**Hand-over after the visit to the sports dealer group: folding indoor table tennis table**

They sell to schools, clubs and families, and want a full-size table that one adult sets up and puts away alone. Forecast: 20,000 tables a year.

**Play**
- Match sizes: surface 2740 x 1525 mm, 760 mm above the floor, net 152.5 mm high.
- One player must be able to practise against the other half standing upright, with the net in place.
- Hall floors are uneven: allow 4 mm up or down at the outer ends.
- 40 mm balls and the bats stay with the table.

**Putting away**
- Lifting a half by its end edge may take at most 150 N.
- Stored, it goes through a doorway 800 mm wide and 1950 mm high, and into a bay 2.1 m long.
- One adult rolls it over a 5 mm door strip, pushing at 1 m height with at most 300 N. Once parked it must stay put.
- At most 105 kg, since two people have to lift it over kerbs.

**Safety**
- People sit on these tables. A half in play must carry 800 N anywhere along its edges without folding or damage.
- Each half needs two independent safeguards against folding in play. Either one must hold alone, and both must engage without being told to. Releasing one may take at most 30 N.
- A stored half must not come down by itself.

**Surroundings**
- Dry, heated rooms. No outdoor use.

**Price**
- The dealers' shelf price leaves us a factory cost of about 180 euros, packed.

## Design

**What the brief comes down to**

The hard cases are an 800 N sitter in the middle of an edge, a 150 N lift, and a 1950 mm doorway for halves that are 1362 mm long.

**1. The net edge sinks as a half rises**

A half that stood up with its net edge still at table height would reach 760 + 1362 = 2122 mm and miss the doorway. So each half rides on two slide shoes that run 386 mm down vertical guides, while two struts carry it from a low cross tube. Upright, the table is 1648 mm high.

**2. The struts stand where they balance the board**

- With a hinge at the net edge, the board alone needs 29.5 kg x 9.81 / 2 = 145 N at the end edge. The leg frame and end rail take that past 170 N.
- I put the strut tops 456 mm from the net line. The half then starts to turn about a point 459 mm out. The board's centre is 230 mm beyond that point and the hand 911 mm, so the board needs 289 x 230 / 911 = 73 N. With legs, rails and fittings I estimate 125 N.
- Gas springs would lower this further, but they add bought parts to a 180 euro table. I leave them out.

**3. The legs fold themselves**

Strut, half, leg and a kneed link form a four-bar linkage. As the half rises, the links swing the legs toward the net edge, so nobody has to reach under the board. Each foot screws in 5 mm, or out 10 mm with 16 mm of thread still engaged.

**4. One trolley in the middle**

Two separate wheeled halves would need eight casters and a net clamped on for each game. One trolley needs four casters and carries the net posts, so the net stays up in front of a raised half. Each side is a 40 x 30 x 1.5 mm beam with a 30 mm square upright. Two 16 mm cross tubes join the sides.

**5. Board and edge rails**

- The board is 19 mm MDF with 1 mm ABS edging. A 25 mm board would add 9.3 kg a half and take the table to about 113 kg.
- Steel box tube, 30 x 15 mm, stiffens all four edges. The side aprons are 1 mm S355: 800 N between strut and leg, 764 mm apart, gives up to 800 x 434 x 330 / 764 = 150,000 N mm at a screw hole. At about 440 mm³ that is 341 MPa, too much for S235.
- The rails across the ends are 2 mm S355. The net rail is the worst: 800 N at the middle is carried at the guides, 1620 mm apart, and gives 400 x 610 = 244,000 N mm at the rail's nearest screw holes, where its modulus is about 740 mm³. That is 330 MPa if the board gives no help, below the yield of S355. A 1.2 mm wall, at about 520 mm³, would see 469 MPa.
- Right over one of these holes, 800 N gives the net rail 800 x 610 x 1010 / 1620 = 304,000 N mm, or 411 MPa alone. There the board has to take a seventh of the bending. Its share must be worked out before release, then load tested; if it is less, the rail needs a thicker wall. The end rail, over legs 1314 mm apart, sees 800 x 457 x 857 / 1314 = 238,000 N mm over a hole, or 322 MPa alone. With a 1.2 mm wall it would see 458 MPa.

**6. Locks that close themselves**

- A sprung acetal lever on each side swings its beak under a tooth of the shoe. 800 N on the net edge becomes 800 x 448 / 386 = 930 N at the shoes, and each lever is sized to take all of it. With the other lever open, though, only the half's stiffness in twist keeps the free shoe up. That sag must be worked out, and the shoes tied together if it is too much.
- The faces slope 12 degrees, so the beak slides in freely and a load does not push it out.
- The shoe has three teeth, 7 mm apart, in case an uneven floor keeps it low.
- One lever of each half clicks open and stays there while the user walks round. The passing shoe resets it. This catch must go: each lever must spring shut by itself when let go, yet one adult at the end edge must be able to hold both open, while lifting the half and while letting it down, at no more than 30 N a lever.
- Each lever also rocks a steel pawl, which reaches 8 mm over a ledge on the lowered shoe and keeps a stored half up.

**7. Wheels for a door strip**

A 140 mm wheel needs √(70² − 65²) / 65 = 0.40 of its load to climb 5 mm. Rolled narrow end first, the stored table's leading pair carries half of 95 kg plus about 0.62 of the push, which gives about 250 N. A 100 mm wheel would need about 320 N. Two diagonally opposite casters have pedals whose stubs enter teeth in the wheels, so the brake does not rely on friction.

**8. Balls and bats**

A tray under one corner of each half feeds balls to a mouth at the end. Elastic bands on the column covers hold the bats.

**How it is made at 20,000 a year**

- Boards: routed, drilled from below, painted, edged.
- Beams, uprights, legs, aprons, rails, guides: stock tube, sawn and drilled. In beams, uprights, aprons and rails, a fastener's near hole is large and its far one small, so it clamps one wall and does not crush the tube.
- Struts and links: round tube, cut and formed. The strut tops are pressed flat to fit beside the apron.
- Plates, pawls, brackets: pressed from strip, with holes clear of the bends.
- Shoe pins and net rods: cold-headed.
- Shoes, tees, caster bodies, pedals, net posts: PA6-GF30, moulded with draft and cored thick places.
- Covers, corner guards, ball boxes, hubs: PP. The tyres are TPE, moulded over the hubs.
- Welded steel is powder coated after welding, with bearing surfaces masked.

**Bought**

Screws, lock nuts, weld nuts and bushes, washers, shoulder screws, clevis pins and clips, spring pins, tube plugs and threaded inserts, hub caps, levelling feet, spacers, thumb nuts, netting.

**Order of assembly**

1. Weld and coat the side frames, leg frames, cross tubes and side aprons.
2. Edge the boards. Face down, screw on aprons, rails, corner guards, brackets, legs and ball boxes.
3. Fit levers, springs, pawls and casters to the side frames.
4. Thread struts and links on the cross tubes and bolt these between the beams.
5. Let a half down into the trolley and bolt on its struts and links. Push on its shoes, fit their keepers, and drop the guides through shoes and stop sleeves. Repeat for the other half.
6. Fit covers with bands, posts and net. Level the table and try the locks.

**Check against the brief**

| Target | Verdict |
|---|---|
| 2740 x 1525 mm, 760 mm high, net 152.5 mm | met; the net height adjusts |
| Solo play with the net in place | met: the trolley carries the net posts |
| Floor 4 mm up or down | met: 5 mm in, 10 mm out |
| Balls and bats | met: 42 mm mouth for 40 mm balls, bands for bats |
| One adult alone | not met yet: it relies on the catch that must go, and the new release isn't drawn |
| Dry, heated rooms | met: painted, edged MDF; coated or plated steel |
| Lift at most 150 N | about 125 N estimated; to be tested |
| Doorway 800 x 1950 mm | met: 676 mm deep, under 692 mm as casters swivel; 1648 mm high |
| Bay 2.1 m | met: 1888 mm over the net posts |
| Door strip, 300 N | about 250 N worked out; to be tested |
| Stays parked | two toothed brakes; to be tested |
| 105 kg | met: about 95 kg with MDF at 750 kg/m³, though above my own aim of 86 kg |
| 800 N on any edge | to be tested; the locks, side aprons and end rail are sized for it, but right over a screw hole the net rail needs the board to take a seventh of the bending |
| Two safeguards, 30 N | not met: two per half, self-closing, but one clicked open stays open until its half is raised, and neither is shown to hold alone; 12 to 16 N estimated, 27 N to click one open; to be tested |
| Stored half stays up | pawls on both sides; to be tested |
| 180 euros | not costed: parts, labour and packing must be priced before release; served by stock tube, one outside size for all edge rails, and no gas springs; dampers, outriggers and a new lock release will add to it |

**Trade-offs, and what must still change**

- There is no damper. A half let go near its balance point arrives with an estimated 6 J, swings past upright and can tap the other half. It should be guided by hand. Let go on the way down, it lands far harder: the board's centre falls about 235 mm, and 289 x 0.235 = 68 J comes from the board alone. Either way it can catch a hand, so each half needs a damper that slows it both up and down, worked out within the 150 N lift.
- The leg links are slender. Pushing the table along with a foot blocked can bend one, at an estimated 260 N. An adult can push harder than that, and a bent link can let a leg give way under a sitter, so the links must be made clearly stronger and load tested. A 2.5 mm wall would bring only about 360 N, so a thicker tube has to be worked in past the strut, where 7 mm is free.
- Pushed broadside at 1 m, the stored table tips at about 95 x 9.81 x 204 / 1000 = 190 N and can fall on someone. The casters must stand wider, but the 54 mm a side that the doorway leaves would bring only about 240 N, so the parked table also needs fold-out outriggers.
- The brake pedal has no heel, so a toe has to lift it. It needs one.
- The legs' outer faces are only 140 mm in from the end and 88 mm from the sides, where a player's foot can reach them. Do your clubs need them further in?
- The net posts reach 181.5 mm beyond the side lines. Match rules allow 152.5 mm, so this is a table for schools and homes, not for sanctioned matches. Is that enough for your clubs?

The model that follows still has the lever catches and the slender links, and no dampers. It can't be released until the locks, links and caster stance are changed and dampers and outriggers are added.

design.py (build123d, millimetres) builds the pieces and their assembly, and ends with product, the parts list, where each made piece names the folder of its shop programs. Part 1 of 2:

FILE: design.py
"""Folding indoor table tennis table, with one half raised for playback."""
from math import acos, asin, atan2, cos, degrees, hypot, pi, radians, sin, sqrt, tan

from build123d import *


# A half, as it lies in play toward -x
TOP, END_X, BOARD_W, BOARD_T = 760, -1370, 1525, 19
NET_GAP = 8  # board edge to the net's plane, so that the halves clear each other as they swing
UNDER, BOARD_L, EDGE_Y = TOP - BOARD_T, -END_X - NET_GAP, BOARD_W / 2
EDGING = {"type": "rect", "w": BOARD_T, "h": 1}
CORE_L, CORE_W = BOARD_L - 2 * EDGING["h"], BOARD_W - 2 * EDGING["h"]
APRON = {"type": "box", "w": 30, "h": 15, "wall": 1, "r": 2}
RAIL = {**APRON, "wall": 2, "r": 3}  # spans the whole width under a sitter
APRON_IN, PLUG_T, RIB = 10.5, 2.5, 0.04  # the line of an apron's screws; a plug's head and its ribs' bite
APRON_Z, APRON_Y, APRON_START = UNDER - APRON["w"] / 2, EDGE_Y - APRON_IN, NET_GAP + PLUG_T
GUARD, GUARD_IN, GUARD_LOW, GUARD_TALL, CORNER = 33, 14, 36, 88, 31.5
RAIL_L = 1360  # ends short of the links
SIDE_SCREWS, CROSS_SCREWS = (120, 500, 880, 1260), (-600, -200, 200, 600)
BOX_L, BOX_W, BOX_H, MOUTH_Y, MOUTH_D, FINGER_SPAN, FINGER_W = 135, 247, 52, 205, 42, 66, 18  # the mouth passes a 40 mm ball
BOX_TOWERS, BOX_FALL, CUP_X, CUP_D = ((80, -62), (80, -165)), 2.5, 18, 20
THIN_WALL, WALL = 2.5, 3
SCREW_CLEAR, PILOT_DEPTH = 4.6, 16
PIVOT_D, M6_CLEAR, M8_PITCH, PLAY, WASHER_T = 6.3, 6.6, 1.25, 0.2, 1.6
BRACKET_L, BRACKET_W, BRACKET_T, BRACKET_DROP, BRACKET_RIM = 84, 26, 2.5, 19, 10
EAR_TOP, EAR_TIP, EAR_ROOT = 30, 22, 36  # the ear clears the neck of the raised strut
BRACKET_HOLES = [(x, 14) for x in (-33, -11, 11, 33)]

# Legs and folding linkage
FOLD, PIVOT_Z, PIVOT_END = 90, UNDER - BRACKET_DROP, 10
LEG = {"type": "box", "w": 20, "h": 35, "wall": 1.2, "r": 4}
BRACE = {"type": "box", "w": 45, "h": 17, "wall": 1, "r": 7}
LEG_X, LEG_Y, LEG_FOOT, BRACE_Z, FOOT_H = 1220, 657, 17, 396, 9
FOOT_TOP, INSERT_L, INSERT_FLANGE, SHOULDER_L = 40, 22, 3, 75
CROSS = {"type": "tube", "d": 16, "wall": 2}
CROSS_X, BEAM_Z = 256, 188
STRUT_D, STRUT_WALL, STRUT_FLAT, LINK_D, LINK_WALL = 19, 1.2, 24, 16, 1.5
STRUT_X, STRUT_Y, BUFFER_BACK, BUFFER_L = 456, 732, 50, 22
LINK_Y, LINK_Z, LINK_LEAN, LINK_R, LINK_END, LINK_HOLE = 707.5, 384, 22, 40, 15, 8.3
TEE_NECK, TEE_SPIGOT, TEE_HALF, TEE_LONG, TEE_BORE = 24, 28, 12, 62.5, 16.5
TEE_PIN_AT, TEE_PIN_D = 38, 4
GUIDE = {"type": "tube", "d": 16, "wall": 2}
GUIDE_X, SHOE_Z, SHOE_UP, SHOE_DOWN, SHOE_R, SHOE_BORE, BOSS_R = 70, 730, 18, 24, 12, 16.4, 11
SHOE_LUG, RACK_W, RACK_TEETH, RACK_PITCH, RACK_SLOPE, LOCK_GAP = 17, 11, 3, 7, 12, 2.5
LEDGE_UP, LEDGE_HALF, KEEPER_AT, KEEPER_D, KEEPER_GRIP = 12, 11.5, (30, -8), 4, 23.4
PIN_D, PIN_IN, PIN_L, PIN_LEAD, GROOVE_D, GROOVE_W, PIN_PLATE_T, PIN_PLATE_W = 14, 720, 74, 2, 11.5, 4.2, 4, 74
PIN_PLATE_HOLES = [(x, y) for x in (-19, 19) for y in (-26, 26)]
PIN_PLATE_HALF = ((8, 13), (28, 13), (28, PIN_PLATE_W / 2), (-40, PIN_PLATE_W / 2))  # notched for the knee of the raised link
STOP = {"type": "tube", "d": 22, "wall": 2.5}  # TPU of 55 Shore D, which cushions the raised half's arrival

# Trolley
BEAM = {"type": "box", "w": 40, "h": 30, "wall": 1.5, "r": 3}
UPRIGHT = {"type": "box", "w": 30, "h": 30, "wall": 1.5, "r": 3}
BEAM_L, SIDE_Y, TUBE_HOLE = 560, 810, 16.5
BEAM_TOP, BEAM_LOW, BEAM_IN = BEAM_Z + BEAM["w"] / 2, BEAM_Z - BEAM["w"] / 2, SIDE_Y - BEAM["h"] / 2
HEAD_Z, HEAD_T, PLATE_T, PLATE_R, COVER_SCREW_X, POST_SPACER = SHOE_Z + SHOE_UP, 6, 3, 1.5, 150, 30
LEVER_X, LEVER_Z, LEVER_HALF, LEVER_BACK, LEVER_STOP, LEVER_FREE, LEVER_PLAY = 43, 650, 7.5, 10, (-6, 55), 12.5, 0.5
PEG_AT, PEG_D, PEG_L = (-7, -26), 8, 19
PAWL_Z, PAWL_T, PAWL_W, PAWL_HOLD, PAWL_GAP, PAWL_SHOULDER = 522, 4, 24, 8, 2, 6
CLEVIS_GRIP, CLIPS = 29.5, {4: (3.2, 7, 0.6), 6: (5, 11, 0.7), 8: (6, 12, 0.7)}  # DIN 6799 for each pin: groove, outside, thickness
GRIP_AT, GRIP_W, GRIP_H, GRIP_OUT = (5, 41), 12, 22, 47
TONGUE_LEAN, TONGUE_L, TONGUE_T, BARB_AT, CATCH_AT = 36, 22.5, 2.5, 41, (-13, -42.5)
SPRING_UP, SPRING_D, SPRING_WIRE, SPRING_L = 38, 15, 1.3, 2 * (LEVER_X - LEVER_BACK)
COVER_Y, COVER_D, RECESS_D = 785, 65, 43
COVER_ROWS = (  # depth; column x, top; wing root z, tip x, tip z; underside; keel root x, tip x, bottom
    (0, 103, 760, 329, 289, 241, 167, 122, 71, 115),
    (33, 102, 759, 328, 288, 240, 168, 120, 69, 116),
    (COVER_D, 100, 758, 281, 284, 214, 170, 110, 56, 122))
RECESS_ROWS = ((COVER_D, 82, 281, 745), (RECESS_D, 81, 310, 744))  # depth, half width, bottom, top
BAND_X, BAND_W, BAND_T, BAND_ZS = 94, 20, 1.2, range(335, 586, 50)
POST_Y, POST_W, POST_SPREAD, POST_BOLTS = COVER_Y + RECESS_D, 22, 1.6, (669, 715)
POST_BACK = ((-108, 0), (-17, 0), (-16.5, 23), (-1, 23), (0, 80), (150.5, 80))  # above the table, outward
POST_RIM = ((151, 104), (-15, 111), (-25, 111), (-107.8, 6))
ROD_OUT, ROD_HOLE, THUMB_Z, THUMB_D, THUMB_T = 65, 8.4, -16, 30, 8
ROD_L, ROD_D, ROD_THREAD, ROD_HEAD, ROD_HEAD_D, ROD_SLOT, ROD_DOWN = 180, 7.2, 45, 5, 13, 2, 4

# Net: 152.5 high, the standard's height
NET_TOP, NET_LOW, MESH_L, MESH_H, MESH_T, MESH_PITCH = TOP + 152.5, TOP + 4.5, 1728, 146, 1.5, 12
TAPE_L, TAPE_T, SLEEVE_T, SLEEVE_LEAN, SEAM = 1694, 0.5, 1, 6, 12

# Casters
STEM_X, TRAIL, WHEEL_R, WHEEL_W, WHEEL_Y, RIM_R = 236, 32, 70, 22, 31, 57
AXLE_HOLE, AXLE_BOSS, AXLE_SEAT, BARREL_LOW, BARREL_TOP, STEM_BORE, STEM_L = 8.2, 10.8, 37, 97.8, 165.3, 12.3, 110
CAP_D, CAP_Z, HUB_WEB = 20, 10.5, 1.5  # the web reaches so far each way from the tread's middle
TYRE_KEY = ((RIM_R, 2.4), (RIM_R + 7, 1.5))
PEDAL_AT, PEDAL_PEG, PEDAL_PEG_D, PEDAL_SWING = (24, 141), (27, -20), 10, 12
BRAKE_TEETH, BRAKE_LEAN, STUB_TIP, STUB_W, STUB_END, BAR_AT, BAR_D, BAR_END = 25, 38.5, 32.6, 5.2, 28.5, 43.5, 11, 19.3
ARM_HALF, LUG_HALF, BLADE_T = 9, 2.5, 4

# Worked out from the sizes above
STRUT_L = hypot(STRUT_X - CROSS_X, PIVOT_Z - BEAM_Z)
LINK_CHORD = hypot(LEG_X - CROSS_X, LINK_Z - BEAM_Z)
LINK_TURN = 90 - LINK_LEAN
LINK_RISE = (LINK_Z - BEAM_Z) / cos(radians(LINK_LEAN)) - LINK_R * tan(radians(LINK_TURN / 2)) - TEE_NECK
LINK_RUN = LEG_X - CROSS_X - (LINK_Z - BEAM_Z) * tan(radians(LINK_LEAN)) - LINK_R * tan(radians(LINK_TURN / 2)) + LINK_END
RAISED_X = CROSS_X - GUIDE_X - SHOE_Z + PIVOT_Z  # the raised half's pivots, inward from the cross tube
RAISED_Z = sqrt(STRUT_L**2 - RAISED_X**2)
DROP = SHOE_Z - (BEAM_Z + RAISED_Z - STRUT_X + GUIDE_X)
STRUT_RISE = degrees(atan2(PIVOT_Z - BEAM_Z, CROSS_X - STRUT_X))
STRUT_SWING = STRUT_RISE - degrees(atan2(RAISED_Z, RAISED_X))
LEVER_ROOM, LEVER_NOSE = LEVER_X - UPRIGHT["w"] / 2, SHOE_Z - SHOE_DOWN - LOCK_GAP - LEVER_Z
LEVER_SWING = degrees(asin(LEVER_ROOM / hypot(*LEVER_STOP)) + atan2(*LEVER_STOP))
PAWL_Y, PEDAL_Z = BEAM_IN - PLATE_T - PLAY - PAWL_T / 2, LUG_HALF + BLADE_T / 2
GROOVE_AT, AXLE_HALF = SIDE_Y - KEEPER_AT[0] - PIN_IN, AXLE_SEAT + PLAY + WASHER_T
FOOT_RANGE = [(z - LEG_FOOT + INSERT_FLANGE) / M8_PITCH * 360 for z in (FOOT_H, FOOT_TOP)]
THUMB_RANGE = [down / M8_PITCH * 360 for down in (NET_TOP - ROD_HEAD - ROD_L - TOP - THUMB_Z, ROD_DOWN)]
X, Y, Z = Vector(1, 0, 0), Vector(0, 1, 0), Vector(0, 0, 1)
ON_FLOOR = (Align.CENTER, Align.CENTER, Align.MIN)


def raised_swings():
    """How far the links and the legs have turned when the half stands upright."""
    leg, rise = PIVOT_Z - LINK_Z, RAISED_Z + LEG_X - STRUT_X
    span, slant = hypot(RAISED_X, rise), atan2(RAISED_X, rise)
    at_link = acos((span**2 + LINK_CHORD**2 - leg**2) / (2 * span * LINK_CHORD))
    at_leg = acos((span**2 + leg**2 - LINK_CHORD**2) / (2 * span * leg))
    return degrees(slant - at_link + atan2(LEG_X - CROSS_X, LINK_Z - BEAM_Z)), degrees(slant + at_leg)


def outward(x, y, z):
    """A place whose Z points away from the table's middle line, and whose Y points up."""
    side = 1 if y > 0 else -1
    return Plane((x, y, z), x_dir=X * -side, z_dir=Y * side).location


def turned(*profile):
    """A round part from its half section (r, z)."""
    with BuildPart() as part:
        with BuildSketch(Plane.XZ):
            Polygon(*profile, align=None)
        revolve(axis=Axis.Z)
    return part.part


def bore(at, along, d, depth):
    with Locations(Plane(at, z_dir=along)):
        Cylinder(d / 2, depth, align=ON_FLOOR, mode=Mode.SUBTRACT)


def cored(at, d, depth, *ways):
    """A moulded hole that opens with draft from its narrowest place."""
    for way in ways:
        with Locations(Plane(at, z_dir=way)):
            Cone(d / 2, d / 2 + 0.01 * depth, depth, align=ON_FLOOR, mode=Mode.SUBTRACT)


# ---- Sawn and drilled lengths: section, length along Z, holes as (mouth, way, diameter, depth)
def across(section, way, d, z, x=0, depth=None):
    """A hole through a box section along X or Y, or through its near wall if a depth is given."""
    size = section["w" if way.X else "h"]
    return Vector(x, 0, z) - way * size / 2, way, d, depth or size


def stepped(section, way, near_d, far_d, *zs):
    """Holes in line through both walls: what passes the wide one bears on the inside of the other wall."""
    return [across(section, way * s, d, z, depth=6) for z in zs for s, d in ((1, near_d), (-1, far_d))]


END_L, LEG_L, CROSS_L = BOARD_W - 2 * CORNER, PIVOT_Z + PIVOT_END - LEG_FOOT, 2 * (BEAM_IN + BEAM["h"] - BEAM["wall"])
BRACE_L, GUIDE_LOW = 2 * LEG_Y - LEG["h"], BEAM_LOW + BEAM["wall"]
SAWN = {
    "side apron": (APRON, BOARD_L - CORNER - PLUG_T, [*stepped(APRON, X, 7.5, 3.8, *SIDE_SCREWS),
                                                      across(APRON, Y, PIN_D, GUIDE_X - APRON_START, SHOE_Z - APRON_Z)]),
    "end apron": (RAIL, END_L, stepped(RAIL, X, 7.5, 3.8, *(END_L / 2 + y for y in CROSS_SCREWS))),
    "net rail": (RAIL, RAIL_L, stepped(RAIL, X, 7.5, 3.8, *(RAIL_L / 2 + y for y in CROSS_SCREWS))),
    "side edging": (EDGING, BOARD_L, []),
    "end edging": (EDGING, CORE_W, []),
    "leg": (LEG, LEG_L, [across(LEG, Y, PIVOT_D, PIVOT_Z - LEG_FOOT), *stepped(LEG, -Y, LINK_HOLE, PIVOT_D, LINK_Z - LEG_FOOT)]),
    "brace": (BRACE, BRACE_L, []),
    "cross tube": (CROSS, CROSS_L, [(Vector(CROSS["d"] / 2, 0, CROSS_L / 2 + s * (LINK_Y - TEE_HALF - 4.5)), -X, 3.4, 5) for s in (-1, 1)]),
    "base beam": (BEAM, BEAM_L, [hole for s in (-1, 1) for hole in (
        *stepped(BEAM, X, STEM_BORE, 10.2, BEAM_L / 2 + s * STEM_X), across(BEAM, -X, TUBE_HOLE, BEAM_L / 2 + s * GUIDE_X, depth=10),
        *stepped(BEAM, -Y, TUBE_HOLE, 8.4, BEAM_L / 2 + s * CROSS_X), *stepped(BEAM, -Y, 9, SCREW_CLEAR, BEAM_L / 2 + s * COVER_SCREW_X))]),
    "upright": (UPRIGHT, HEAD_Z - BEAM_TOP, [*stepped(UPRIGHT, -Y, 10.4, M6_CLEAR, *(z - BEAM_TOP for z in POST_BOLTS)),
                                             across(UPRIGHT, X, SPRING_D + 7, LEVER_Z + SPRING_UP - 3 - BEAM_TOP)]),
    "guide": (GUIDE, HEAD_Z + HEAD_T + 1 - GUIDE_LOW, []),
    "stop sleeve": (STOP, SHOE_Z - DROP - SHOE_DOWN - BEAM_TOP, []),
}


def make_sawn(name):
    section, length, holes = SAWN[name]
    with BuildPart() as piece:
        with BuildSketch():
            if section["type"] == "box":
                outline = RectangleRounded(section["w"], section["h"], section["r"])
            elif section["type"] == "rect":
                outline = Rectangle(section["w"], section["h"])
            else:
                outline = Circle(section["d"] / 2)
            if "wall" in section:
                offset(outline, -section["wall"], mode=Mode.SUBTRACT)
        extrude(amount=length)
        for hole in holes:
            bore(*hole)
    return piece.part


# ---- The half
def hung(x, y, way):
    """A bracket's place under the board, with its foot toward way x Y."""
    return Plane((x, y, UNDER), x_dir=X * -way, z_dir=-Z).location


SIDES = (-1, 1)
STRUT_BRACKETS = [hung(-STRUT_X, s * (STRUT_Y - STRUT_WALL - WASHER_T), -s) for s in SIDES]
LEG_BRACKETS = [hung(-LEG_X, s * (LEG_Y + LEG["h"] / 2 + WASHER_T), s) for s in SIDES]
GUARDS = [Pos(END_X + GUARD_IN, s * (EDGE_Y - GUARD_IN), UNDER) for s in SIDES]
END_APRON_X, RAIL_X = END_X + APRON_IN, -NET_GAP - APRON_IN
APRON_SCREWS = [(-APRON_START - x, s * APRON_Y, UNDER - APRON["wall"]) for s in SIDES for x in SIDE_SCREWS]
APRON_SCREWS += [(x, y, UNDER - RAIL["wall"]) for x in (END_APRON_X, RAIL_X) for y in CROSS_SCREWS]
BOARD_SCREWS = [tuple(place.position)[:2] for place in GUARDS + [b * Pos(hole) for b in STRUT_BRACKETS + LEG_BRACKETS for hole in BRACKET_HOLES]]
BOARD_SCREWS += [(END_X + x, EDGE_Y + y) for x, y in BOX_TOWERS]
PIN_PLATES = [Pos(-GUIDE_X, s * (APRON_Y - (APRON["h"] + 1 + PIN_PLATE_W) / 2), UNDER - PIN_PLATE_T / 2) for s in SIDES]
PLATE_SCREWS = [tuple((plate * Pos(hole)).position)[:2] for plate in PIN_PLATES for hole in PIN_PLATE_HOLES]
PILOTS = {d: [(x + NET_GAP + BOARD_L / 2, y) for x, y, *_ in screws] for d, screws in ((2.3, APRON_SCREWS), (2.75, BOARD_SCREWS + PLATE_SCREWS))}


def make_board():
    with BuildPart() as board:
        Box(CORE_L, CORE_W, BOARD_T, align=ON_FLOOR)
        for d, places in PILOTS.items():
            with Locations(*places):
                Cylinder(d / 2, PILOT_DEPTH, align=ON_FLOOR, mode=Mode.SUBTRACT)
    return board.part


def make_shoe_pin():
    """Welded through the apron and on to its plate; the shoe's keeper lies in the groove."""
    r, root, low, high = PIN_D / 2, GROOVE_D / 2, GROOVE_AT - GROOVE_W / 2, GROOVE_AT + GROOVE_W / 2
    return turned((0, 0), (r, 0), (r, low), (root, low), (root, high), (r, high), (r, PIN_L - PIN_LEAD), (r - PIN_LEAD / 2, PIN_L), (0, PIN_L))


def guard_body(height, inset=0):
    with BuildPart() as body:
        with BuildSketch(Plane.XY.offset(-inset)):
            RectangleRounded(GUARD - 2 * inset, GUARD - 2 * inset, 3.5 - inset)
        extrude(amount=inset - height, taper=-1)
    return body.part


def make_corner_guard(height):
    with BuildPart() as guard:
        add(guard_body(height))
        add(guard_body(height, THIN_WALL), mode=Mode.SUBTRACT)
        Hole(SCREW_CLEAR / 2)
    return guard.part


def ball_box_plan(inset):
    """The tray under the aprons, from the board's corner, with a notch for the tall guard."""
    notch = CORNER + 1.5
    with BuildSketch() as plan:
        Polygon((0, -BOX_W), (BOX_L, -BOX_W), (BOX_L, -1), (notch, -1), (notch, -notch), (0, -notch), align=None)
        offset(amount=-inset, kind=Kind.INTERSECTION)
    return plan.sketch


def ball_box_body(inset=0):
    with BuildPart() as body:
        add(ball_box_plan(inset))
        extrude(amount=inset - BOX_H, taper=1)
        chamfer(body.edges().group_by(Axis.Z)[0].sort_by(Axis.X)[-1], 35 - 0.6 * inset)
        fillet(body.edges().group_by(Axis.Z)[0].sort_by(Axis.Y)[0], 24 - inset)
    return body.part


def ball_box_towers(inset=0):
    """Hollow screw towers, from the tray's floor up to the board."""
    with BuildPart() as towers:
        with BuildSketch(Plane.XY.offset(-BOX_H)), Locations(*BOX_TOWERS):
            Circle(9 - inset)
        extrude(amount=BOX_H + APRON["w"] - inset, taper=1)
    return towers.part


def under_ball_floor(lift):
    """All that lies under the floor, which falls from both sides to a gutter, and along this to the mouth."""
    fall = tan(radians(BOX_FALL))
    with BuildPart() as under:
        with BuildSketch(Plane.YZ), Locations((-MOUTH_Y, lift - BOX_H)):
            Polygon((-BOX_W, BOX_W * fall), (-BOX_W, -20), (BOX_W, -20), (BOX_W, BOX_W * fall), (0, 0), align=None)
        extrude(amount=2 * BOX_L, dir=(1, 0, fall))
    return under.part


def ball_box_hollow():
    """The floor is an even wall, and the sides reach down past it."""
    with BuildPart() as hollow:
        with BuildSketch(Plane.XY.offset(-BOX_H)):
            add(ball_box_plan(THIN_WALL + 0.5))
        extrude(amount=BOX_H / 2, taper=1)
        add(under_ball_floor(0), mode=Mode.INTERSECT)
    return hollow.part


MOUTH = Plane((0, -MOUTH_Y, -BOX_H / 2 + 1), x_dir=Y, z_dir=-X)


def ball_box_mouth():
    """A round mouth over a sill, with room for finger and thumb beside the ball."""
    with BuildPart() as mouth:
        with BuildSketch(MOUTH.offset(-4)):
            Circle(MOUTH_D / 2)
            SlotOverall(FINGER_SPAN, FINGER_W)
        extrude(amount=7)
    return mouth.part


def make_ball_box():
    with BuildPart() as box:
        add(ball_box_body())
        with BuildSketch(MOUTH.offset(-2)):
            Circle(MOUTH_D / 2 + WALL)
        extrude(amount=5)
        add(ball_box_body(THIN_WALL) - under_ball_floor(THIN_WALL), mode=Mode.SUBTRACT)
        add(ball_box_towers())
        add([ball_box_towers(THIN_WALL), ball_box_hollow(), ball_box_mouth()], mode=Mode.SUBTRACT)
        with Locations(*BOX_TOWERS):
            Hole(SCREW_CLEAR / 2)
        with Locations((CUP_X, -MOUTH_Y)):  # the first ball rests in it, and a finger lifts it from below
            Hole(CUP_D / 2)
    return box.part

def make_bracket():
    with BuildPart() as bracket:
        with BuildSketch(Plane.YZ) as section:
            Polygon((0, 0), (BRACKET_W, 0), (BRACKET_W, BRACKET_T), (BRACKET_T, BRACKET_T), (BRACKET_T, EAR_TOP), (0, EAR_TOP), align=None)
            fillet(section.vertices().sort_by_distance((BRACKET_T, BRACKET_T))[0], BRACKET_T)
            fillet(section.vertices().sort_by_distance((0, 0))[0], 2 * BRACKET_T)
        extrude(amount=BRACKET_L / 2, both=True)
        with BuildSketch(Plane.XZ):
            half = [(BRACKET_L / 2, 0), (BRACKET_L / 2, BRACKET_RIM), (EAR_ROOT / 2, BRACKET_RIM), (EAR_TIP / 2, EAR_TOP)]
            Polygon(*half, *((-x, z) for x, z in half[::-1]), align=None)
        extrude(amount=-BRACKET_W, mode=Mode.INTERSECT)
        bore(Z * BRACKET_DROP, Y, PIVOT_D, BRACKET_T)
        with Locations(*BRACKET_HOLES):
            Hole(SCREW_CLEAR / 2)
    return bracket.part

# ---- The linkage
def make_strut():
    """Along X from the cross tube, with its upper end pressed flat."""
    flat, end = pi * (STRUT_D - STRUT_WALL) / 2 + STRUT_WALL, STRUT_L + PIVOT_END
    neck = end - STRUT_FLAT - 1.2 * STRUT_D
    with BuildPart() as strut:
        for inset, mode in ((0, Mode.ADD), (STRUT_WALL - 0.01, Mode.SUBTRACT)):
            for x, share in ((TEE_NECK, 0), (neck, 0), (end - STRUT_FLAT, 1)):
                with BuildSketch(Plane.YZ.offset(x)):
                    thick = (2 * STRUT_WALL if share else STRUT_D) - 2 * inset
                    SlotOverall((flat if share else STRUT_D + 0.01) - 2 * inset, thick, rotation=90)
            loft(ruled=True, mode=mode)
        with BuildSketch(Plane.YZ.offset(end - STRUT_FLAT)):
            SlotOverall(flat, 2 * STRUT_WALL, rotation=90)
        extrude(amount=STRUT_FLAT)
        bore((STRUT_L, -STRUT_D / 2, 0), Y, PIVOT_D, STRUT_D)
        bore((STRUT_L - BUFFER_BACK, -STRUT_D / 2, 0), Y, M6_CLEAR, STRUT_D)
        with Locations(X * TEE_PIN_AT):
            Hole(TEE_PIN_D / 2)
    return strut.part


LINK_WAY = Vector(-sin(radians(LINK_LEAN)), 0, cos(radians(LINK_LEAN)))
LINK_EYE = Vector(CROSS_X - LEG_X, 0, LINK_Z - BEAM_Z)


def make_link():
    """From the cross tube up beside the strut, round the knee, and level to the leg."""
    with BuildPart() as link:
        with BuildLine(Plane.XZ):
            rise = PolarLine((LINK_WAY.X * TEE_NECK, LINK_WAY.Z * TEE_NECK), LINK_RISE, 90 + LINK_LEAN)
            knee = JernArc(rise @ 1, rise % 1, LINK_R, LINK_TURN)
            PolarLine(knee @ 1, LINK_RUN, 180)
        with BuildSketch(Plane(LINK_WAY * TEE_NECK, z_dir=LINK_WAY)):
            Circle(LINK_D / 2)
            Circle(LINK_D / 2 - LINK_WALL, mode=Mode.SUBTRACT)
        sweep()
        bore(LINK_EYE - Y * LINK_D / 2, Y, LINK_HOLE, LINK_D)
        bore(LINK_WAY * TEE_PIN_AT - LINK_WAY.cross(Y) * LINK_D / 2, LINK_WAY.cross(Y), TEE_PIN_D, LINK_D)
    return link.part


def spigot_d(tube_d, wall):
    return tube_d - 2 * wall - 0.3


def make_tee(tube_d, wall, outboard):
    """A sleeve that turns on the cross tube, with a hollow spigot that is pinned in the end of a strut or link."""
    spigot = spigot_d(tube_d, wall)
    with BuildPart() as tee:
        with BuildSketch(Plane.XZ.offset(TEE_HALF)):
            Circle(TEE_BORE / 2 + WALL)
        extrude(amount=-TEE_HALF - outboard)
        for d, length in ((tube_d, TEE_NECK), (spigot, TEE_NECK + TEE_SPIGOT)):
            with BuildSketch(Plane.YZ):
                Circle(d / 2)
            extrude(amount=length)
        bore(Y * -TEE_HALF, Y, TEE_BORE, TEE_HALF + outboard)
        bore(X * (TEE_BORE / 2 + THIN_WALL), X, spigot - 2 * THIN_WALL, TEE_NECK + TEE_SPIGOT)
        with Locations(X * TEE_PIN_AT):
            Hole(TEE_PIN_D / 2)
    return tee.part


def make_slide_shoe():
    """A sleeve on the guide (Y) and a boss for the half's pin (X), with a ledge for the storage pawl and a rack each way for the safety lever.

    The lowest tooth locks a level table; the others catch where the floor or the feet keep the shoe low.
    """
    reach, rise = SIDE_Y - EDGE_Y - 0.5, (SHOE_LUG - SHOE_R) * tan(radians(RACK_SLOPE))
    teeth = [(k * RACK_PITCH - SHOE_DOWN + y, z) for k in range(RACK_TEETH) for y, z in ((0, SHOE_R), (rise, SHOE_LUG), (rise + 1, SHOE_LUG))]
    flank, pawl = [(-SHOE_DOWN, SHOE_R - 2), *teeth, (10, SHOE_R - 2)], SIDE_Y - PAWL_Y
    rack = wedge(flank, RACK_W, -2.2) - wedge(flank, 2, 2.2)  # cored to two ribs
    with BuildPart() as shoe:
        add(Rot(-90, 0, 0) * turned((0, -SHOE_DOWN), (SHOE_R, -SHOE_DOWN), (SHOE_R, SHOE_UP - 6), (SHOE_R - 2, SHOE_UP), (0, SHOE_UP)))
        add([rack, Rot(0, 180, 0) * rack])
        with BuildSketch(Plane.YZ):
            Circle(BOSS_R)
        extrude(amount=reach)
        with BuildSketch():
            with Locations((pawl, LEDGE_UP)):
                Rectangle(13, WALL + 0.5, align=(Align.CENTER, Align.MAX))
            with Locations(KEEPER_AT):
                Circle(KEEPER_D / 2 + WALL)
        extrude(amount=LEDGE_HALF, both=True, taper=1)
        with BuildSketch(), Locations((pawl, 0)):  # a rib under the ledge
            Rectangle(WALL, LEDGE_UP - 1, align=(Align.CENTER, Align.MIN))
        extrude(amount=LEDGE_HALF, both=True, taper=1)
        with BuildSketch():  # the pawl's stop
            Polygon((9, BOSS_R - 1), (reach - 8, BOSS_R - 1), (pawl + 4, SHOE_UP - 1), (9, SHOE_UP - 1), align=None)
        extrude(amount=2, both=True, taper=1)
        bore(Y * -SHOE_DOWN, Y, SHOE_BORE, SHOE_DOWN + SHOE_UP)
        cored(X * (SHOE_BORE / 2 + THIN_WALL), PIN_D + PLAY, reach, X)
        cored(KEEPER_AT, KEEPER_D + 0.1, LEDGE_HALF, Z, -Z)
    return shoe.part


# ---- The trolley's sides
def oblong(x0, x1, width):
    return [(x0, -width / 2), (x1, -width / 2), (x1, width / 2), (x0, width / 2)]


def pawl_outline():
    """A rocker: its fork follows the safety lever's peg, and its foot springs out over the ledge of the lowered shoe, where a load draws it further in."""
    fork, foot = LEVER_Z + PEG_AT[1] - PAWL_Z, SHOE_Z - DROP + LEDGE_UP + PAWL_GAP - PAWL_Z
    nose, half = GUIDE_X - LEDGE_HALF + PAWL_HOLD - LEVER_X, PAWL_W / 2
    prong = [(PEG_D / 2 + 5.5, 7), (PEG_D / 2, 7), (PEG_D / 2, -6)]
    top = [(PEG_AT[0] + x, fork + y) for x, y in prong + [(-x, y) for x, y in prong[::-1]]]
    return [*top, (-half, 0), (nose - 16, foot), (nose, foot), (half, 0)]


BLANKED = {  # thickness, outline, holes and their diameter
    "head plate": (HEAD_T, oblong(-88, 88, 36), ((-GUIDE_X, 0), (GUIDE_X, 0)), TUBE_HOLE),
    "pivot plate": (PLATE_T, oblong(-53, 53, 26), ((-LEVER_X, 0), (LEVER_X, 0)), PIVOT_D),
    "lever ear": (PLATE_T, [(10, 10), (-LEVER_ROOM, 10), (-LEVER_ROOM, -25), CATCH_AT, (10, -8)], ((0, 0),), PIVOT_D),
    "storage pawl": (PAWL_T, pawl_outline(), ((0, 0),), LINK_HOLE),
    "pin plate": (PIN_PLATE_T, [*PIN_PLATE_HALF, *((x, -y) for x, y in PIN_PLATE_HALF[::-1])], PIN_PLATE_HOLES, SCREW_CLEAR),
}


def make_blanked(name):
    thickness, outline, holes, d = BLANKED[name]
    with BuildPart() as plate:
        with BuildSketch() as blank:
            Polygon(*outline, align=None)
            fillet(blank.vertices(), PLATE_R)
            with Locations(*holes):
                Circle(d / 2, mode=Mode.SUBTRACT)
        extrude(amount=thickness / 2, both=True)
    return plate.part


BARB = Rot(0, 0, -TONGUE_LEAN) * Pos(0, -BARB_AT)


def make_lever(latching):
    """Its beak stands under a tooth of the shoe, sloped so that it swings in freely and a load keeps it there; its peg works a storage pawl.

    The latching one's barb snaps over the corner of the lever ear and holds it open, until the passing shoe pushes its tail back.
    """
    nose, root = GUIDE_X - LEVER_X - GUIDE["d"] / 2, GUIDE_X - LEVER_X - SHOE_R
    beak = [(13.3, LEVER_NOSE - 6.4), *((x, LEVER_NOSE + (root - x) * tan(radians(RACK_SLOPE)) - down) for x, down in ((nose, 0.7), (nose, 0), (8, 0)))]
    tongue = [(BARB * Pos(point)).position for point in ((TONGUE_L, 0), (-2, 0), (-2, -TONGUE_T), (TONGUE_L + 3.5, -TONGUE_T))]
    tail = [*tongue, (-1, -48)] if latching else []
    with BuildPart() as lever:
        with BuildSketch():
            Polygon(LEVER_STOP, (-LEVER_BACK, 45), (-LEVER_BACK, 26), (-6, -6), (-12, -23), (-11, -30.5), (-4, -31.5), *tail, (2, -19), (6.6, 2), (12.5, 31), *beak, align=None)
        extrude(amount=LEVER_HALF, both=True, taper=0.7)
        for side in SIDES:
            with BuildSketch(Plane.XY.offset(side * 1.5)):
                Polygon((-4.6, 5.8), (4.4, 5.8), (9, 28.5), (-2, 28.5), (-2, 48.5), (1, 52.5), (-4.4, 52.5), (-7.3, 44.5), (-7.3, 26), align=None)
                with Locations((12.5, LEVER_NOSE - 2.8)):
                    Circle(1.3)
            extrude(amount=side * LEVER_HALF, taper=-1, mode=Mode.SUBTRACT)
        if latching:
            with BuildSketch(Plane.XY.offset(LEVER_HALF)), Locations(BARB):  # a gentle front and a back of 60 degrees
                Polygon((0.2, -0.1), (-1.15, 0.1 - TONGUE_T), (4.5, 0.1 - TONGUE_T), (0.7, -0.1), align=None)
            extrude(amount=LEVER_PLAY + PLATE_T, taper=0.5)
        with BuildSketch(), Locations(GRIP_AT):
            RectangleRounded(GRIP_W + 1, GRIP_H + 1, 6)
        extrude(amount=GRIP_OUT, taper=0.6)
        fillet(lever.edges().group_by(Axis.Z)[-1], 3)
        with BuildSketch(Plane.XY.offset(-LEVER_HALF)), Locations(GRIP_AT):
            RectangleRounded(GRIP_W - 3.5, GRIP_H - 3.5, 3.7)
        extrude(amount=GRIP_OUT + LEVER_HALF - THIN_WALL, taper=0.6, mode=Mode.SUBTRACT)
        with BuildSketch(Plane.XY.offset(-LEVER_HALF)):
            Circle(5.3)
        extrude(amount=LEVER_HALF + LEVER_PLAY - UPRIGHT["h"] / 2, taper=1)
        with BuildSketch(Plane.XY.offset(-LEVER_HALF)), Locations(PEG_AT):
            Circle(PEG_D / 2)
            Circle(PEG_D / 2 - 2.3, mode=Mode.SUBTRACT)
        extrude(amount=-PEG_L, taper=0.55)
        with BuildSketch(Plane.XY.offset(THIN_WALL - LEVER_HALF)):
            Polygon((-3.4, -6.2), (1.8, -6.2), (-0.8, -19), (-2, -29) if latching else (-5.2, -28.2), (-8.4, -27.8), (-9, -23.2), align=None)
        extrude(amount=2 * LEVER_HALF, taper=-0.6, mode=Mode.SUBTRACT)
        with BuildSketch(Plane.YZ.offset(1 - LEVER_BACK)), Locations((SPRING_UP, 0)):  # spring seat
            Rectangle(SPRING_D - 4, 2.4)
            Trapezoid(2.6, SPRING_D / 2 - 2, 88, align=(Align.CENTER, Align.MIN))
            mirror(about=Plane.XZ)
        extrude(amount=-6)
        cored((0, 0, 0), PIVOT_D, UPRIGHT["h"] / 2, Z, -Z)
        if latching:
            mirror(about=Plane.YZ, mode=Mode.REPLACE)
    return lever.part


def cover_body(inset=0):
    """An inverted T with chamfered wings and a keel; X along the table, Y up, Z outward."""
    with BuildPart() as body:
        for depth, column, top, root, tip_x, tip_z, low, keel_root, keel_x, keel_z in COVER_ROWS:
            ease = 0.6 * inset * (depth == COVER_D)
            half = [(keel_x, keel_z), (keel_root, low), (tip_x, low), (tip_x, tip_z + ease), (column, root + ease), (column, top)]
            with BuildSketch(Plane.XY.offset(depth * (1 - inset / COVER_D))) as outline:
                Polygon(*half, *((-x, z) for x, z in half[::-1]), align=None)
                fillet(outline.vertices(), 7)
                offset(amount=-inset)
        loft(ruled=True)
        if not inset:
            fillet(body.edges().group_by(Axis.Z)[-1], 2)
        for depth, half_width, low, top in RECESS_ROWS:
            with BuildSketch(Plane.XY.offset(depth - inset)), Locations((0, (low + top) / 2 + 0.3 * inset)):
                RectangleRounded(2 * (half_width + inset), top - low + 1.4 * inset, 3 + inset)
        loft(mode=Mode.SUBTRACT)
    return body.part


def cover_gap():
    """The beam and the casters take the place of the cover's lower wall."""
    with BuildPart() as gap:
        with BuildSketch(), Locations((0, BEAM_LOW + 2)):
            Rectangle(BEAM_L + 6, 13)
        extrude(amount=RECESS_D - 2, taper=1)
    return gap.part


def make_cover():
    floor = RECESS_D - WALL
    with BuildPart() as cover:
        add(cover_body())
        add([cover_body(WALL), cover_gap()], mode=Mode.SUBTRACT)
        with BuildSketch(Plane.XY.offset(floor)), Locations((0, BEAM_Z)), GridLocations(2 * COVER_SCREW_X, 0, 2, 1):
            Circle(4.2)
            Circle(1.7, mode=Mode.SUBTRACT)
        extrude(amount=COVER_D - floor - WALL, taper=-0.6)
        with BuildSketch(Plane.XY.offset(floor)):
            with Locations(*((0, z) for z in POST_BOLTS)):
                Circle(M6_CLEAR / 2)
            with Locations((0, LEVER_Z + GRIP_AT[1])), GridLocations(2 * LEVER_X - 8, 0, 2, 1):
                RectangleRounded(36, GRIP_H + 9, 9)
        extrude(amount=WALL, mode=Mode.SUBTRACT)
        with BuildSketch(Plane.XY.offset(COVER_D - WALL)), Locations(*((s * BAND_X, z) for s in SIDES for z in BAND_ZS)):
            Rectangle(2 * BAND_T, BAND_W + 1.5)
        extrude(amount=WALL, mode=Mode.SUBTRACT)
    return cover.part


def wedge(profile, width, spread):
    """A side profile (Y, Z), width across X at Z = 0 and spreading for draft."""
    with BuildPart() as body:
        with BuildSketch(Plane.YZ):
            Polygon(*profile, align=None)
        extrude(amount=width, both=True)
        with BuildSketch(Plane.XZ):
            Polygon((-width / 2, 0), (width / 2, 0), (width / 2 + spread, 125), (-width / 2 - spread, 125), align=None)
        extrude(amount=200, both=True, mode=Mode.INTERSECT)
    return body.part


def post_room():
    back = [(y - WALL, z + WALL) for y, z in POST_BACK[:-1]]
    return wedge([*back, (160, back[-1][1]), (162, 124), (back[0][0] - 2, 124)], POST_W - 2 * WALL, POST_SPREAD)


POST_WINDOW = Pos(0, THUMB_Z + (THUMB_T + 0.5) / 2, ROD_OUT)


def make_net_post():
    """Arm and post, a channel open outward; Y up from the table's top, Z outward from the cover."""
    teeth = [point for y in range(0, 60, 10) for point in ((y, 110), (y + 0.2, 116))]
    with BuildPart() as post:
        add(wedge(POST_BACK + POST_RIM, POST_W, POST_SPREAD))
        fillet(post.edges().filter_by(Axis.Y).group_by(Axis.Y)[-1], 3)
        add(post_room(), mode=Mode.SUBTRACT)
        add(wedge([(-19.4, 25), (-16.4, 25), (-17, 78), (-18.8, 78)], POST_W - WALL, POST_SPREAD))  # shelf that guides the rod
        add(wedge([(-0.5, 82), *teeth, (60, 110), (75, 82)], 5, -1.4))  # the cord's loop hooks under a tooth
        with Locations((0, *POST_BACK[-1])):  # notch for the cord
            Box(3, 14, 10, mode=Mode.SUBTRACT)
        with Locations(POST_WINDOW):
            Box(30, THUMB_T + 0.5, THUMB_D + 1, mode=Mode.SUBTRACT)
        bore((0, 1, ROD_OUT), -Y, ROD_HOLE, 22)
        for z in POST_BOLTS:
            bore((0, z - TOP, 0), Z, M6_CLEAR, WALL)
    return post.part


def make_net_rod():
    """The thumb nut raises it; the cord lies in its slot and keeps it from turning."""
    thread, head = ROD_THREAD - ROD_L, ROD_HEAD_D / 2
    with BuildPart() as rod:
        add(turned((0, -ROD_L), (4, -ROD_L), (4, thread), (ROD_D / 2, thread), (ROD_D / 2, 0), (head, 0), (head, ROD_HEAD), (0, ROD_HEAD)))
        with Locations(Z * ROD_HEAD):
            Box(ROD_HEAD_D, ROD_SLOT, 2 * ROD_SLOT, mode=Mode.SUBTRACT)
    return rod.part


# ---- Folded webbing: thickness, width, and runs as (straight, then a fold's angle and inner radius)
SLEEVE_R, SLEEVE_H = 4.2, NET_TOP - ROD_HEAD - TOP
SLEEVE_SLANT = ((SLEEVE_R + SLEEVE_T / 2) * cos(radians(SLEEVE_LEAN)) - (MESH_T + SLEEVE_T) / 2 - 2.5 * SLEEVE_T * (1 - cos(radians(SLEEVE_LEAN)))) / sin(radians(SLEEVE_LEAN))
SLEEVE_REACH = SEAM + SLEEVE_SLANT * cos(radians(SLEEVE_LEAN)) + (SLEEVE_R + 3 * SLEEVE_T) * sin(radians(SLEEVE_LEAN))
FOLDED = {
    "band": (BAND_T, BAND_W, [(8, 180, BAND_T), (10, 90, BAND_T), (2 * BAND_X - 3 * BAND_T, 90, BAND_T), (10, 180, BAND_T), (8, 0, 0)]),
    "net tape": (TAPE_T, TAPE_L, [(SEAM, 180, MESH_T / 2), (SEAM, 0, 0)]),
    "net sleeve": (SLEEVE_T, SLEEVE_H, [(SEAM, -SLEEVE_LEAN, 2 * SLEEVE_T), (SLEEVE_SLANT, 180 + 2 * SLEEVE_LEAN, SLEEVE_R),
                                        (SLEEVE_SLANT, -SLEEVE_LEAN, 2 * SLEEVE_T), (SEAM, 0, 0)]),
}


def make_folded(name):
    thickness, width, runs = FOLDED[name]
    with BuildPart() as piece:
        with BuildLine():
            at, heading = Vector(0, thickness / 2), 0
            for straight, angle, radius in runs:
                run = PolarLine(at, straight, heading)
                if angle:
                    at, heading = JernArc(run @ 1, run % 1, radius + thickness / 2, angle) @ 1, heading + angle
        with BuildSketch(Plane.YZ), Locations((thickness / 2, 0)):
            Rectangle(thickness, width)
        sweep()
    return piece.part


# ---- Casters: X the way the wheels trail, Y up, Z along the axle
BRAKE_LINE = Pos(TRAIL, WHEEL_R) * Rot(0, 0, BRAKE_LEAN)  # from the axle out through the pressed pedal's stubs


def make_caster_body():
    arm = [(6, BARREL_LOW + 1), (13, BARREL_LOW + 1), (24, 68), (40, 71), (33, 108), (6, 122)]
    with BuildPart() as body:
        with BuildSketch():
            Polygon(*arm, align=None)
        extrude(amount=ARM_HALF, both=True, taper=1)
        for side in SIDES:
            with BuildSketch(Plane.XY.offset(side * 2)):
                Polygon(*arm, align=None)
                offset(amount=-WALL, kind=Kind.INTERSECTION)
            extrude(amount=side * (ARM_HALF - 2), taper=-1, mode=Mode.SUBTRACT)
        with BuildSketch():  # lug for the pedal
            Polygon((6, 118), (31, 106), (52, 112), (59, 120), (56, 129), (29, 147), (6, 147), align=None)
        extrude(amount=LUG_HALF, both=True, taper=1)
        with BuildSketch(), Locations(Vector(PEDAL_AT) + PEDAL_PEG):  # the pedal's stop, both ways
            Circle(PEDAL_PEG_D / 2)
        extrude(amount=LUG_HALF + BLADE_T, taper=0.6)
        with BuildSketch(), Locations(BRAKE_LINE):  # a leaf whose crest keeps the pedal's bar up or down
            Polygon((6, -4), (46.3, -9.1), (51.2, -5), (56, -7), (57, -4.2), (50.4, -1.7), (45.4, -5.9), (6, -1), align=None)
        extrude(amount=AXLE_BOSS - 0.3, both=True, taper=0.6)
        with BuildSketch(Plane.XZ.offset(-BARREL_LOW)):
            Circle(STEM_BORE / 2 + 4.2)
        extrude(amount=BARREL_LOW - BARREL_TOP)
        with BuildSketch(), Locations((TRAIL, WHEEL_R)):
            Circle(8.2)
        extrude(amount=AXLE_BOSS, both=True, taper=1)
        bore(Y * BARREL_LOW, Y, STEM_BORE, BARREL_TOP)
        cored((TRAIL, WHEEL_R, 0), AXLE_HOLE, AXLE_BOSS, Z, -Z)
        cored(Vector(PEDAL_AT) + PEDAL_PEG, PEDAL_PEG_D / 2, LUG_HALF + BLADE_T, Z, -Z)
        with Locations(PEDAL_AT):
            Hole(5.3 / 2)
    return body.part

def make_pedal():
    """A blade with a tread and a cross bar; pressed down, the bar's two pointed stubs turn the wheels to the next gap and go in between their teeth."""
    released = Rot(0, 0, PEDAL_SWING) * Pos(-Vector(PEDAL_AT)) * BRAKE_LINE
    flank = [(STUB_TIP + 4.5, STUB_W / 2), (STUB_TIP + 8, STUB_W / 2)]
    with BuildPart() as pedal:
        with BuildSketch():
            Polygon((-8, -7), (11, -24), (40, -36.5), (53, -33), (57, -20), (73, -18), (75, -14), (36, 6), (-8, 10), align=None)
            Circle(2.65, mode=Mode.SUBTRACT)
            peg, swung = Vector(PEDAL_PEG), Vector(PEDAL_PEG).rotate(Axis.Z, PEDAL_SWING)
            SlotCenterPoint((peg + swung) / 2, peg, PEDAL_PEG_D + 0.1, mode=Mode.SUBTRACT)
        extrude(amount=BLADE_T / 2, both=True)
        for side in SIDES:
            with BuildSketch():
                SlotArc(ThreePointArc((-7, 10.5), (36, 6.5), (76, -14), mode=Mode.PRIVATE), 3.6)
            extrude(amount=side * 16 - PEDAL_Z, taper=0.6)
            with BuildSketch(), Locations(released * Pos(BAR_AT, 0)):
                Circle(BAR_D / 2)
            extrude(amount=side * BAR_END - PEDAL_Z, taper=0.6)
            with BuildSketch(), Locations(released):
                Polygon((STUB_TIP, 0), *((x, -y) for x, y in flank), *flank[::-1], align=None)
            extrude(amount=side * STUB_END - PEDAL_Z, taper=0.55)
        cored((released * Pos(BAR_AT, 0)).position, BAR_D - 2 * WALL, STUB_END, Z, -Z)
    return pedal.part

def make_hub():
    """A bore that reaches past the tread's middle, five hollow spokes outside, pointed brake teeth inside, and a flange that keys the tyre."""
    edge, seat, nose, cap = WHEEL_W / 2 - 1, AXLE_SEAT - WHEEL_Y, AXLE_BOSS + PLAY - WHEEL_Y, CAP_D / 2
    with BuildPart() as hub:
        with BuildSketch(Plane.XZ):
            rim = [(12.8, HUB_WEB), (RIM_R - WALL, HUB_WEB), (RIM_R - WALL + 0.3, edge), (RIM_R - 0.2, edge), *TYRE_KEY]
            Polygon((AXLE_HOLE / 2, nose), (AXLE_HOLE / 2, seat), (cap - 0.1, seat), (cap, CAP_Z - 3), (cap, CAP_Z), (12.6, CAP_Z),
                    *rim, *((r, -z) for r, z in rim[::-1]), (cap, -HUB_WEB), (cap - 0.1, seat - WALL), (7.5, seat - WALL), (7.1, nose), align=None)
        revolve(axis=Axis.Z)
        with BuildSketch(), PolarLocations(33.5, 5):
            Trapezoid(13, 45, 88.5, rotation=-90)
        extrude(amount=edge - 0.5, taper=4)
        with BuildSketch(Plane.XY.offset(-HUB_WEB)), PolarLocations(32.7, 5):
            Rectangle(39.6, 4.5)
        extrude(amount=edge - HUB_WEB, taper=1, mode=Mode.SUBTRACT)
        with BuildSketch(Plane.XY.offset(-HUB_WEB)), PolarLocations(0, BRAKE_TEETH, 180 / BRAKE_TEETH):
            Polygon((32, -1.7), (41, -1.9), (44, 0), (41, 1.9), (32, 1.7), align=None)
        extrude(amount=HUB_WEB - edge, taper=0.6)
        with BuildSketch(), PolarLocations(48, 5, 36):
            Trapezoid(18, 7, 50, rotation=90)
        extrude(amount=HUB_WEB, both=True, mode=Mode.SUBTRACT)
    return hub.part


def make_tyre():
    with BuildPart() as tyre:
        with BuildSketch(Plane.XZ) as section:
            half = [(RIM_R - 0.2, WHEEL_W / 2 - 1), (RIM_R + 2, WHEEL_W / 2), (WHEEL_R - 0.8, WHEEL_W / 2 - 0.5), (WHEEL_R, 1.6)]
            key = list(TYRE_KEY[::-1])
            Polygon(*key, *half, *((r, -z) for r, z in (key + half)[::-1]), align=None)
            fillet(section.vertices().group_by(Axis.X)[-2], 7)
        revolve(axis=Axis.Z)
    return tyre.part


# ---- Bought parts
def make_ring(inside, outside, length):
    return turned((inside / 2, 0), (outside / 2, 0), (outside / 2, length), (inside / 2, length))


def make_button_screw(d, length):
    r, h = {5: 4.75, 6: 5.25, 8: 7}[d], 0.55 * d
    return turned((0, -length), (d / 2, -length), (d / 2, 0), (r, 0), (r, 0.15 * h), (0.9 * r, 0.4 * h), (0.4 * r, h), (0, h))


def make_tapping_screw(d, length):
    r, head = d / 2, 0.95 * d
    return turned((0, -length), (0.1 * d, -length), (r, 0.8 * d - length), (r, 0), (head, 0), (head, 0.48 * d), (0.62 * d, 0.83 * d), (0, 0.83 * d))


def make_nut(d, flats, height, collar=0):
    """A nut, or a lock nut with its collar."""
    with BuildPart() as part:
        with BuildSketch():
            RegularPolygon(flats / 2, 6, major_radius=False)
        extrude(amount=height)
        with BuildSketch():
            Circle(0.45 * flats)
        extrude(amount=height + collar)
        Hole(d / 2)
    return part.part


def make_link_plug():
    r, ribs = LINK_D / 2, LINK_D / 2 - LINK_WALL + RIB
    return turned((0, -9), (ribs, -9), (ribs, 0), (r, 0), (r, 3), (5, 6), (0, 6))


def make_hub_cap():
    r = CAP_D / 2
    return turned((0, 0), (r - 1.5, 0), (r - 1.5, -3), (r + RIB, -3), (r + RIB, 0), (12.6, 0), (12.5, 1), (r, 1.8), (0, 1.8))


def make_box_plug(section, length, head=PLUG_T, thread=0):
    with BuildPart() as plug:
        for inset, height in ((0, -head), (section["wall"] - RIB, length)):
            with BuildSketch():
                RectangleRounded(section["w"] - 2 * inset, section["h"] - 2 * inset, section["r"] - inset)
            extrude(amount=height)
        if thread:
            Hole(thread / 2)
    return plug.part


def make_foot():
    return turned((0, 0), (12, 0), (14, 2), (14, 7), (8, FOOT_H), (4, FOOT_H), (4, FOOT_TOP), (0, FOOT_TOP))


def make_shoulder_screw(length, d=8):
    r, long, head, high = {8: (3, 11, 6.5, 5.5), 12: (5, 16, 9, 9)}[d]
    return turned((0, -long), (r, -long), (r, 0), (d / 2, 0), *((x, length + z) for x, z in ((d / 2, 0), (head, 0), (head, high - 1), (head - 1, high), (0, high))))


def make_clevis_pin(d, grip, length):
    r, root, groove = d / 2, CLIPS[d][0] / 2, -grip - CLIPS[d][2] - 0.05
    return turned((0, -length), (r, -length), (r, groove), (root, groove), (root, -grip), (r, -grip), (r, 0), (r + 2, 0), (r + 2, 2), (0, 2))


def make_thumb_nut():
    return turned((4, 0), (8, 0), (8, 2), (THUMB_D / 2, 2), (THUMB_D / 2, THUMB_T), (4, THUMB_T))


def make_mesh():
    eye, repeat = Wire.make_rect(MESH_PITCH - MESH_T, MESH_PITCH - MESH_T), 12 * MESH_PITCH
    eyes = [Pos(0, 1 - SEAM / 2) * place * eye for place in GridLocations(MESH_PITCH, MESH_PITCH, 12, (MESH_H - SEAM) // MESH_PITCH)]
    panel = Solid.extrude(Pos(Z=-MESH_T / 2) * Face(Wire.make_rect(repeat, MESH_H), eyes), Z * MESH_T)
    first, *others = (place * panel for place in GridLocations(repeat, 0, MESH_L // repeat, 1))
    return first.fuse(*others, glue=True)


if __name__ == "__main__":
    # A mount is a body's name and its place. The second half is the first turned round and raised.
    HERE, ROUND, FLIP = Location(), Rot(0, 0, 180), Rot(180, 0, 0)
    LINK_SWING, LEG_SWING = raised_swings()

    def swung(x, z, angle):
        return Pos(x, 0, z) * Rot(0, angle, 0) * Pos(-x, 0, -z)

    def mounts(body, poses, places=(HERE,)):
        return [(f"{body} {i + 1}", at) for i, at in enumerate(pose * place for pose in poses for place in places)]

    raised = ROUND * Pos(0, 0, -DROP) * swung(-GUIDE_X, SHOE_Z, FOLD)
    frame, sides = [("frame", HERE)], [("frame", HERE), ("frame", ROUND)]
    halves = mounts("half", [HERE, raised])
    legs = mounts("legs", [HERE, raised * swung(-LEG_X, PIVOT_Z, LEG_SWING - FOLD)])
    shoes = mounts("shoe", [HERE, ROUND * Pos(0, 0, -DROP)], [outward(-GUIDE_X, s * SIDE_Y, SHOE_Z) for s in SIDES])
    struts = mounts("strut", [HERE, ROUND * swung(-CROSS_X, BEAM_Z, STRUT_SWING)],
                    [Pos(-CROSS_X, s * STRUT_Y, BEAM_Z) * Rot(0, -STRUT_RISE, 0) * Rot(90 - 90 * s, 0, 0) for s in SIDES])
    links = mounts("link", [HERE, ROUND * swung(-CROSS_X, BEAM_Z, LINK_SWING)], [Pos(-CROSS_X, s * LINK_Y, BEAM_Z) for s in SIDES])
    latching, plain = (mounts(kind, [HERE, ROUND], [outward(s * LEVER_X, -SIDE_Y, LEVER_Z)]) for kind, s in (("latching lever", -1), ("plain lever", 1)))
    pawls = mounts("pawl", [HERE, ROUND], [outward(s * LEVER_X, -PAWL_Y, PAWL_Z) * Rot(0, 90 - 90 * s, 0) for s in SIDES])
    casters = mounts("caster", [HERE, ROUND], [Pos(s * STEM_X, -SIDE_Y) * Rot(0, 0, 90 - 90 * s) * Rot(90, 0, 0) for s in SIDES])
    wheels = mounts("wheel", [at for _, at in casters], [Pos(TRAIL, WHEEL_R, s * WHEEL_Y) * Rot(0, 0, BRAKE_LEAN - 2 * 360 / BRAKE_TEETH) * Rot(90 - 90 * s, 0, 0) for s in SIDES])
    braked = casters[1::2]
    pedals = mounts("pedal", [at for _, at in braked], [Pos(*PEDAL_AT, PEDAL_Z)])
    feet = mounts("foot", [at for _, at in legs], [Pos(-LEG_X, s * LEG_Y) for s in SIDES])
    rod_y = POST_Y + ROD_OUT
    thumb_nuts, rods = (mounts(kind, [HERE, ROUND], [Pos(0, -rod_y, z)]) for kind, z in (("thumb nut", TOP + THUMB_Z), ("net rod", NET_TOP - ROD_HEAD)))
    bodies, names = {"frame": []}, {}

    def put(name, piece, on, *places):
        """Copies of a piece at each place on each mount; notes their names by mount and by body."""
        places = places or (HERE,)
        names[name] = [[f"{name}-{i * len(places) + k + 1}" for k in range(len(places))] for i in range(len(on))]
        for (body, _), copies in zip(on, names[name]):
            bodies.setdefault(body, []).extend(copies)
        return [at * place * piece for _, at in on for place in places]

    def lengthwise(x, y, z):
        return Pos(x, y, z) * Rot(0, -90, 0)

    def crosswise(x, length, z):
        return Plane((x, -length / 2, z), x_dir=Z, z_dir=Y).location

    def near(x, y, z):
        return outward(x, -y, z)

    leg_places = [Pos(-LEG_X, s * LEG_Y, LEG_FOOT) * Rot(0, 0, 90 - 90 * s) for s in SIDES]
    link_eyes = [outward(-LEG_X, s * (LEG_Y - LEG["h"] / 2), LINK_Z) for s in SIDES]
    strut_pivots, leg_pivots = ([b * Pos(0, 0, BRACKET_DROP) * Rot(90, 0, 0) for b in brackets] for brackets in (STRUT_BRACKETS, LEG_BRACKETS))
    buffer = Pos(STRUT_L - BUFFER_BACK, -STRUT_D / 2) * Rot(90, 0, 0)  # stops the raised link short of its dead centre
    tube_ends = [outward(-CROSS_X, s * CROSS_L / 2, BEAM_Z) for s in SIDES]
    stems, guides = ([Pos(s * x, -SIDE_Y) for s in SIDES] for x in (STEM_X, GUIDE_X))
    lever_pivots, pawl_pivots = ([near(s * LEVER_X, y, z) for s in SIDES] for y, z in ((SIDE_Y, LEVER_Z), (BEAM_IN, PAWL_Z)))
    ear_out, outer_wall, link_tee = LEVER_HALF + LEVER_PLAY, CROSS_L / 2, Rot(0, -90 - LINK_LEAN, 0)
    side_aprons, net_rail = [lengthwise(-APRON_START, s * APRON_Y, APRON_Z) for s in SIDES], crosswise(RAIL_X, RAIL_L, APRON_Z)
    axle, along_pin = Pos(TRAIL, WHEEL_R), Rot(0, 90, 0)
    keeper, m8_washer = along_pin * Pos(*KEEPER_AT, KEEPER_GRIP / 2), make_ring(8.4, 16, WASHER_T)
    edge_z, edge_in = TOP - BOARD_T / 2, EDGING["h"] / 2
    screw, m6_nut = make_tapping_screw(4.2, 16), make_nut(6, 10, 5.2, 1.8)
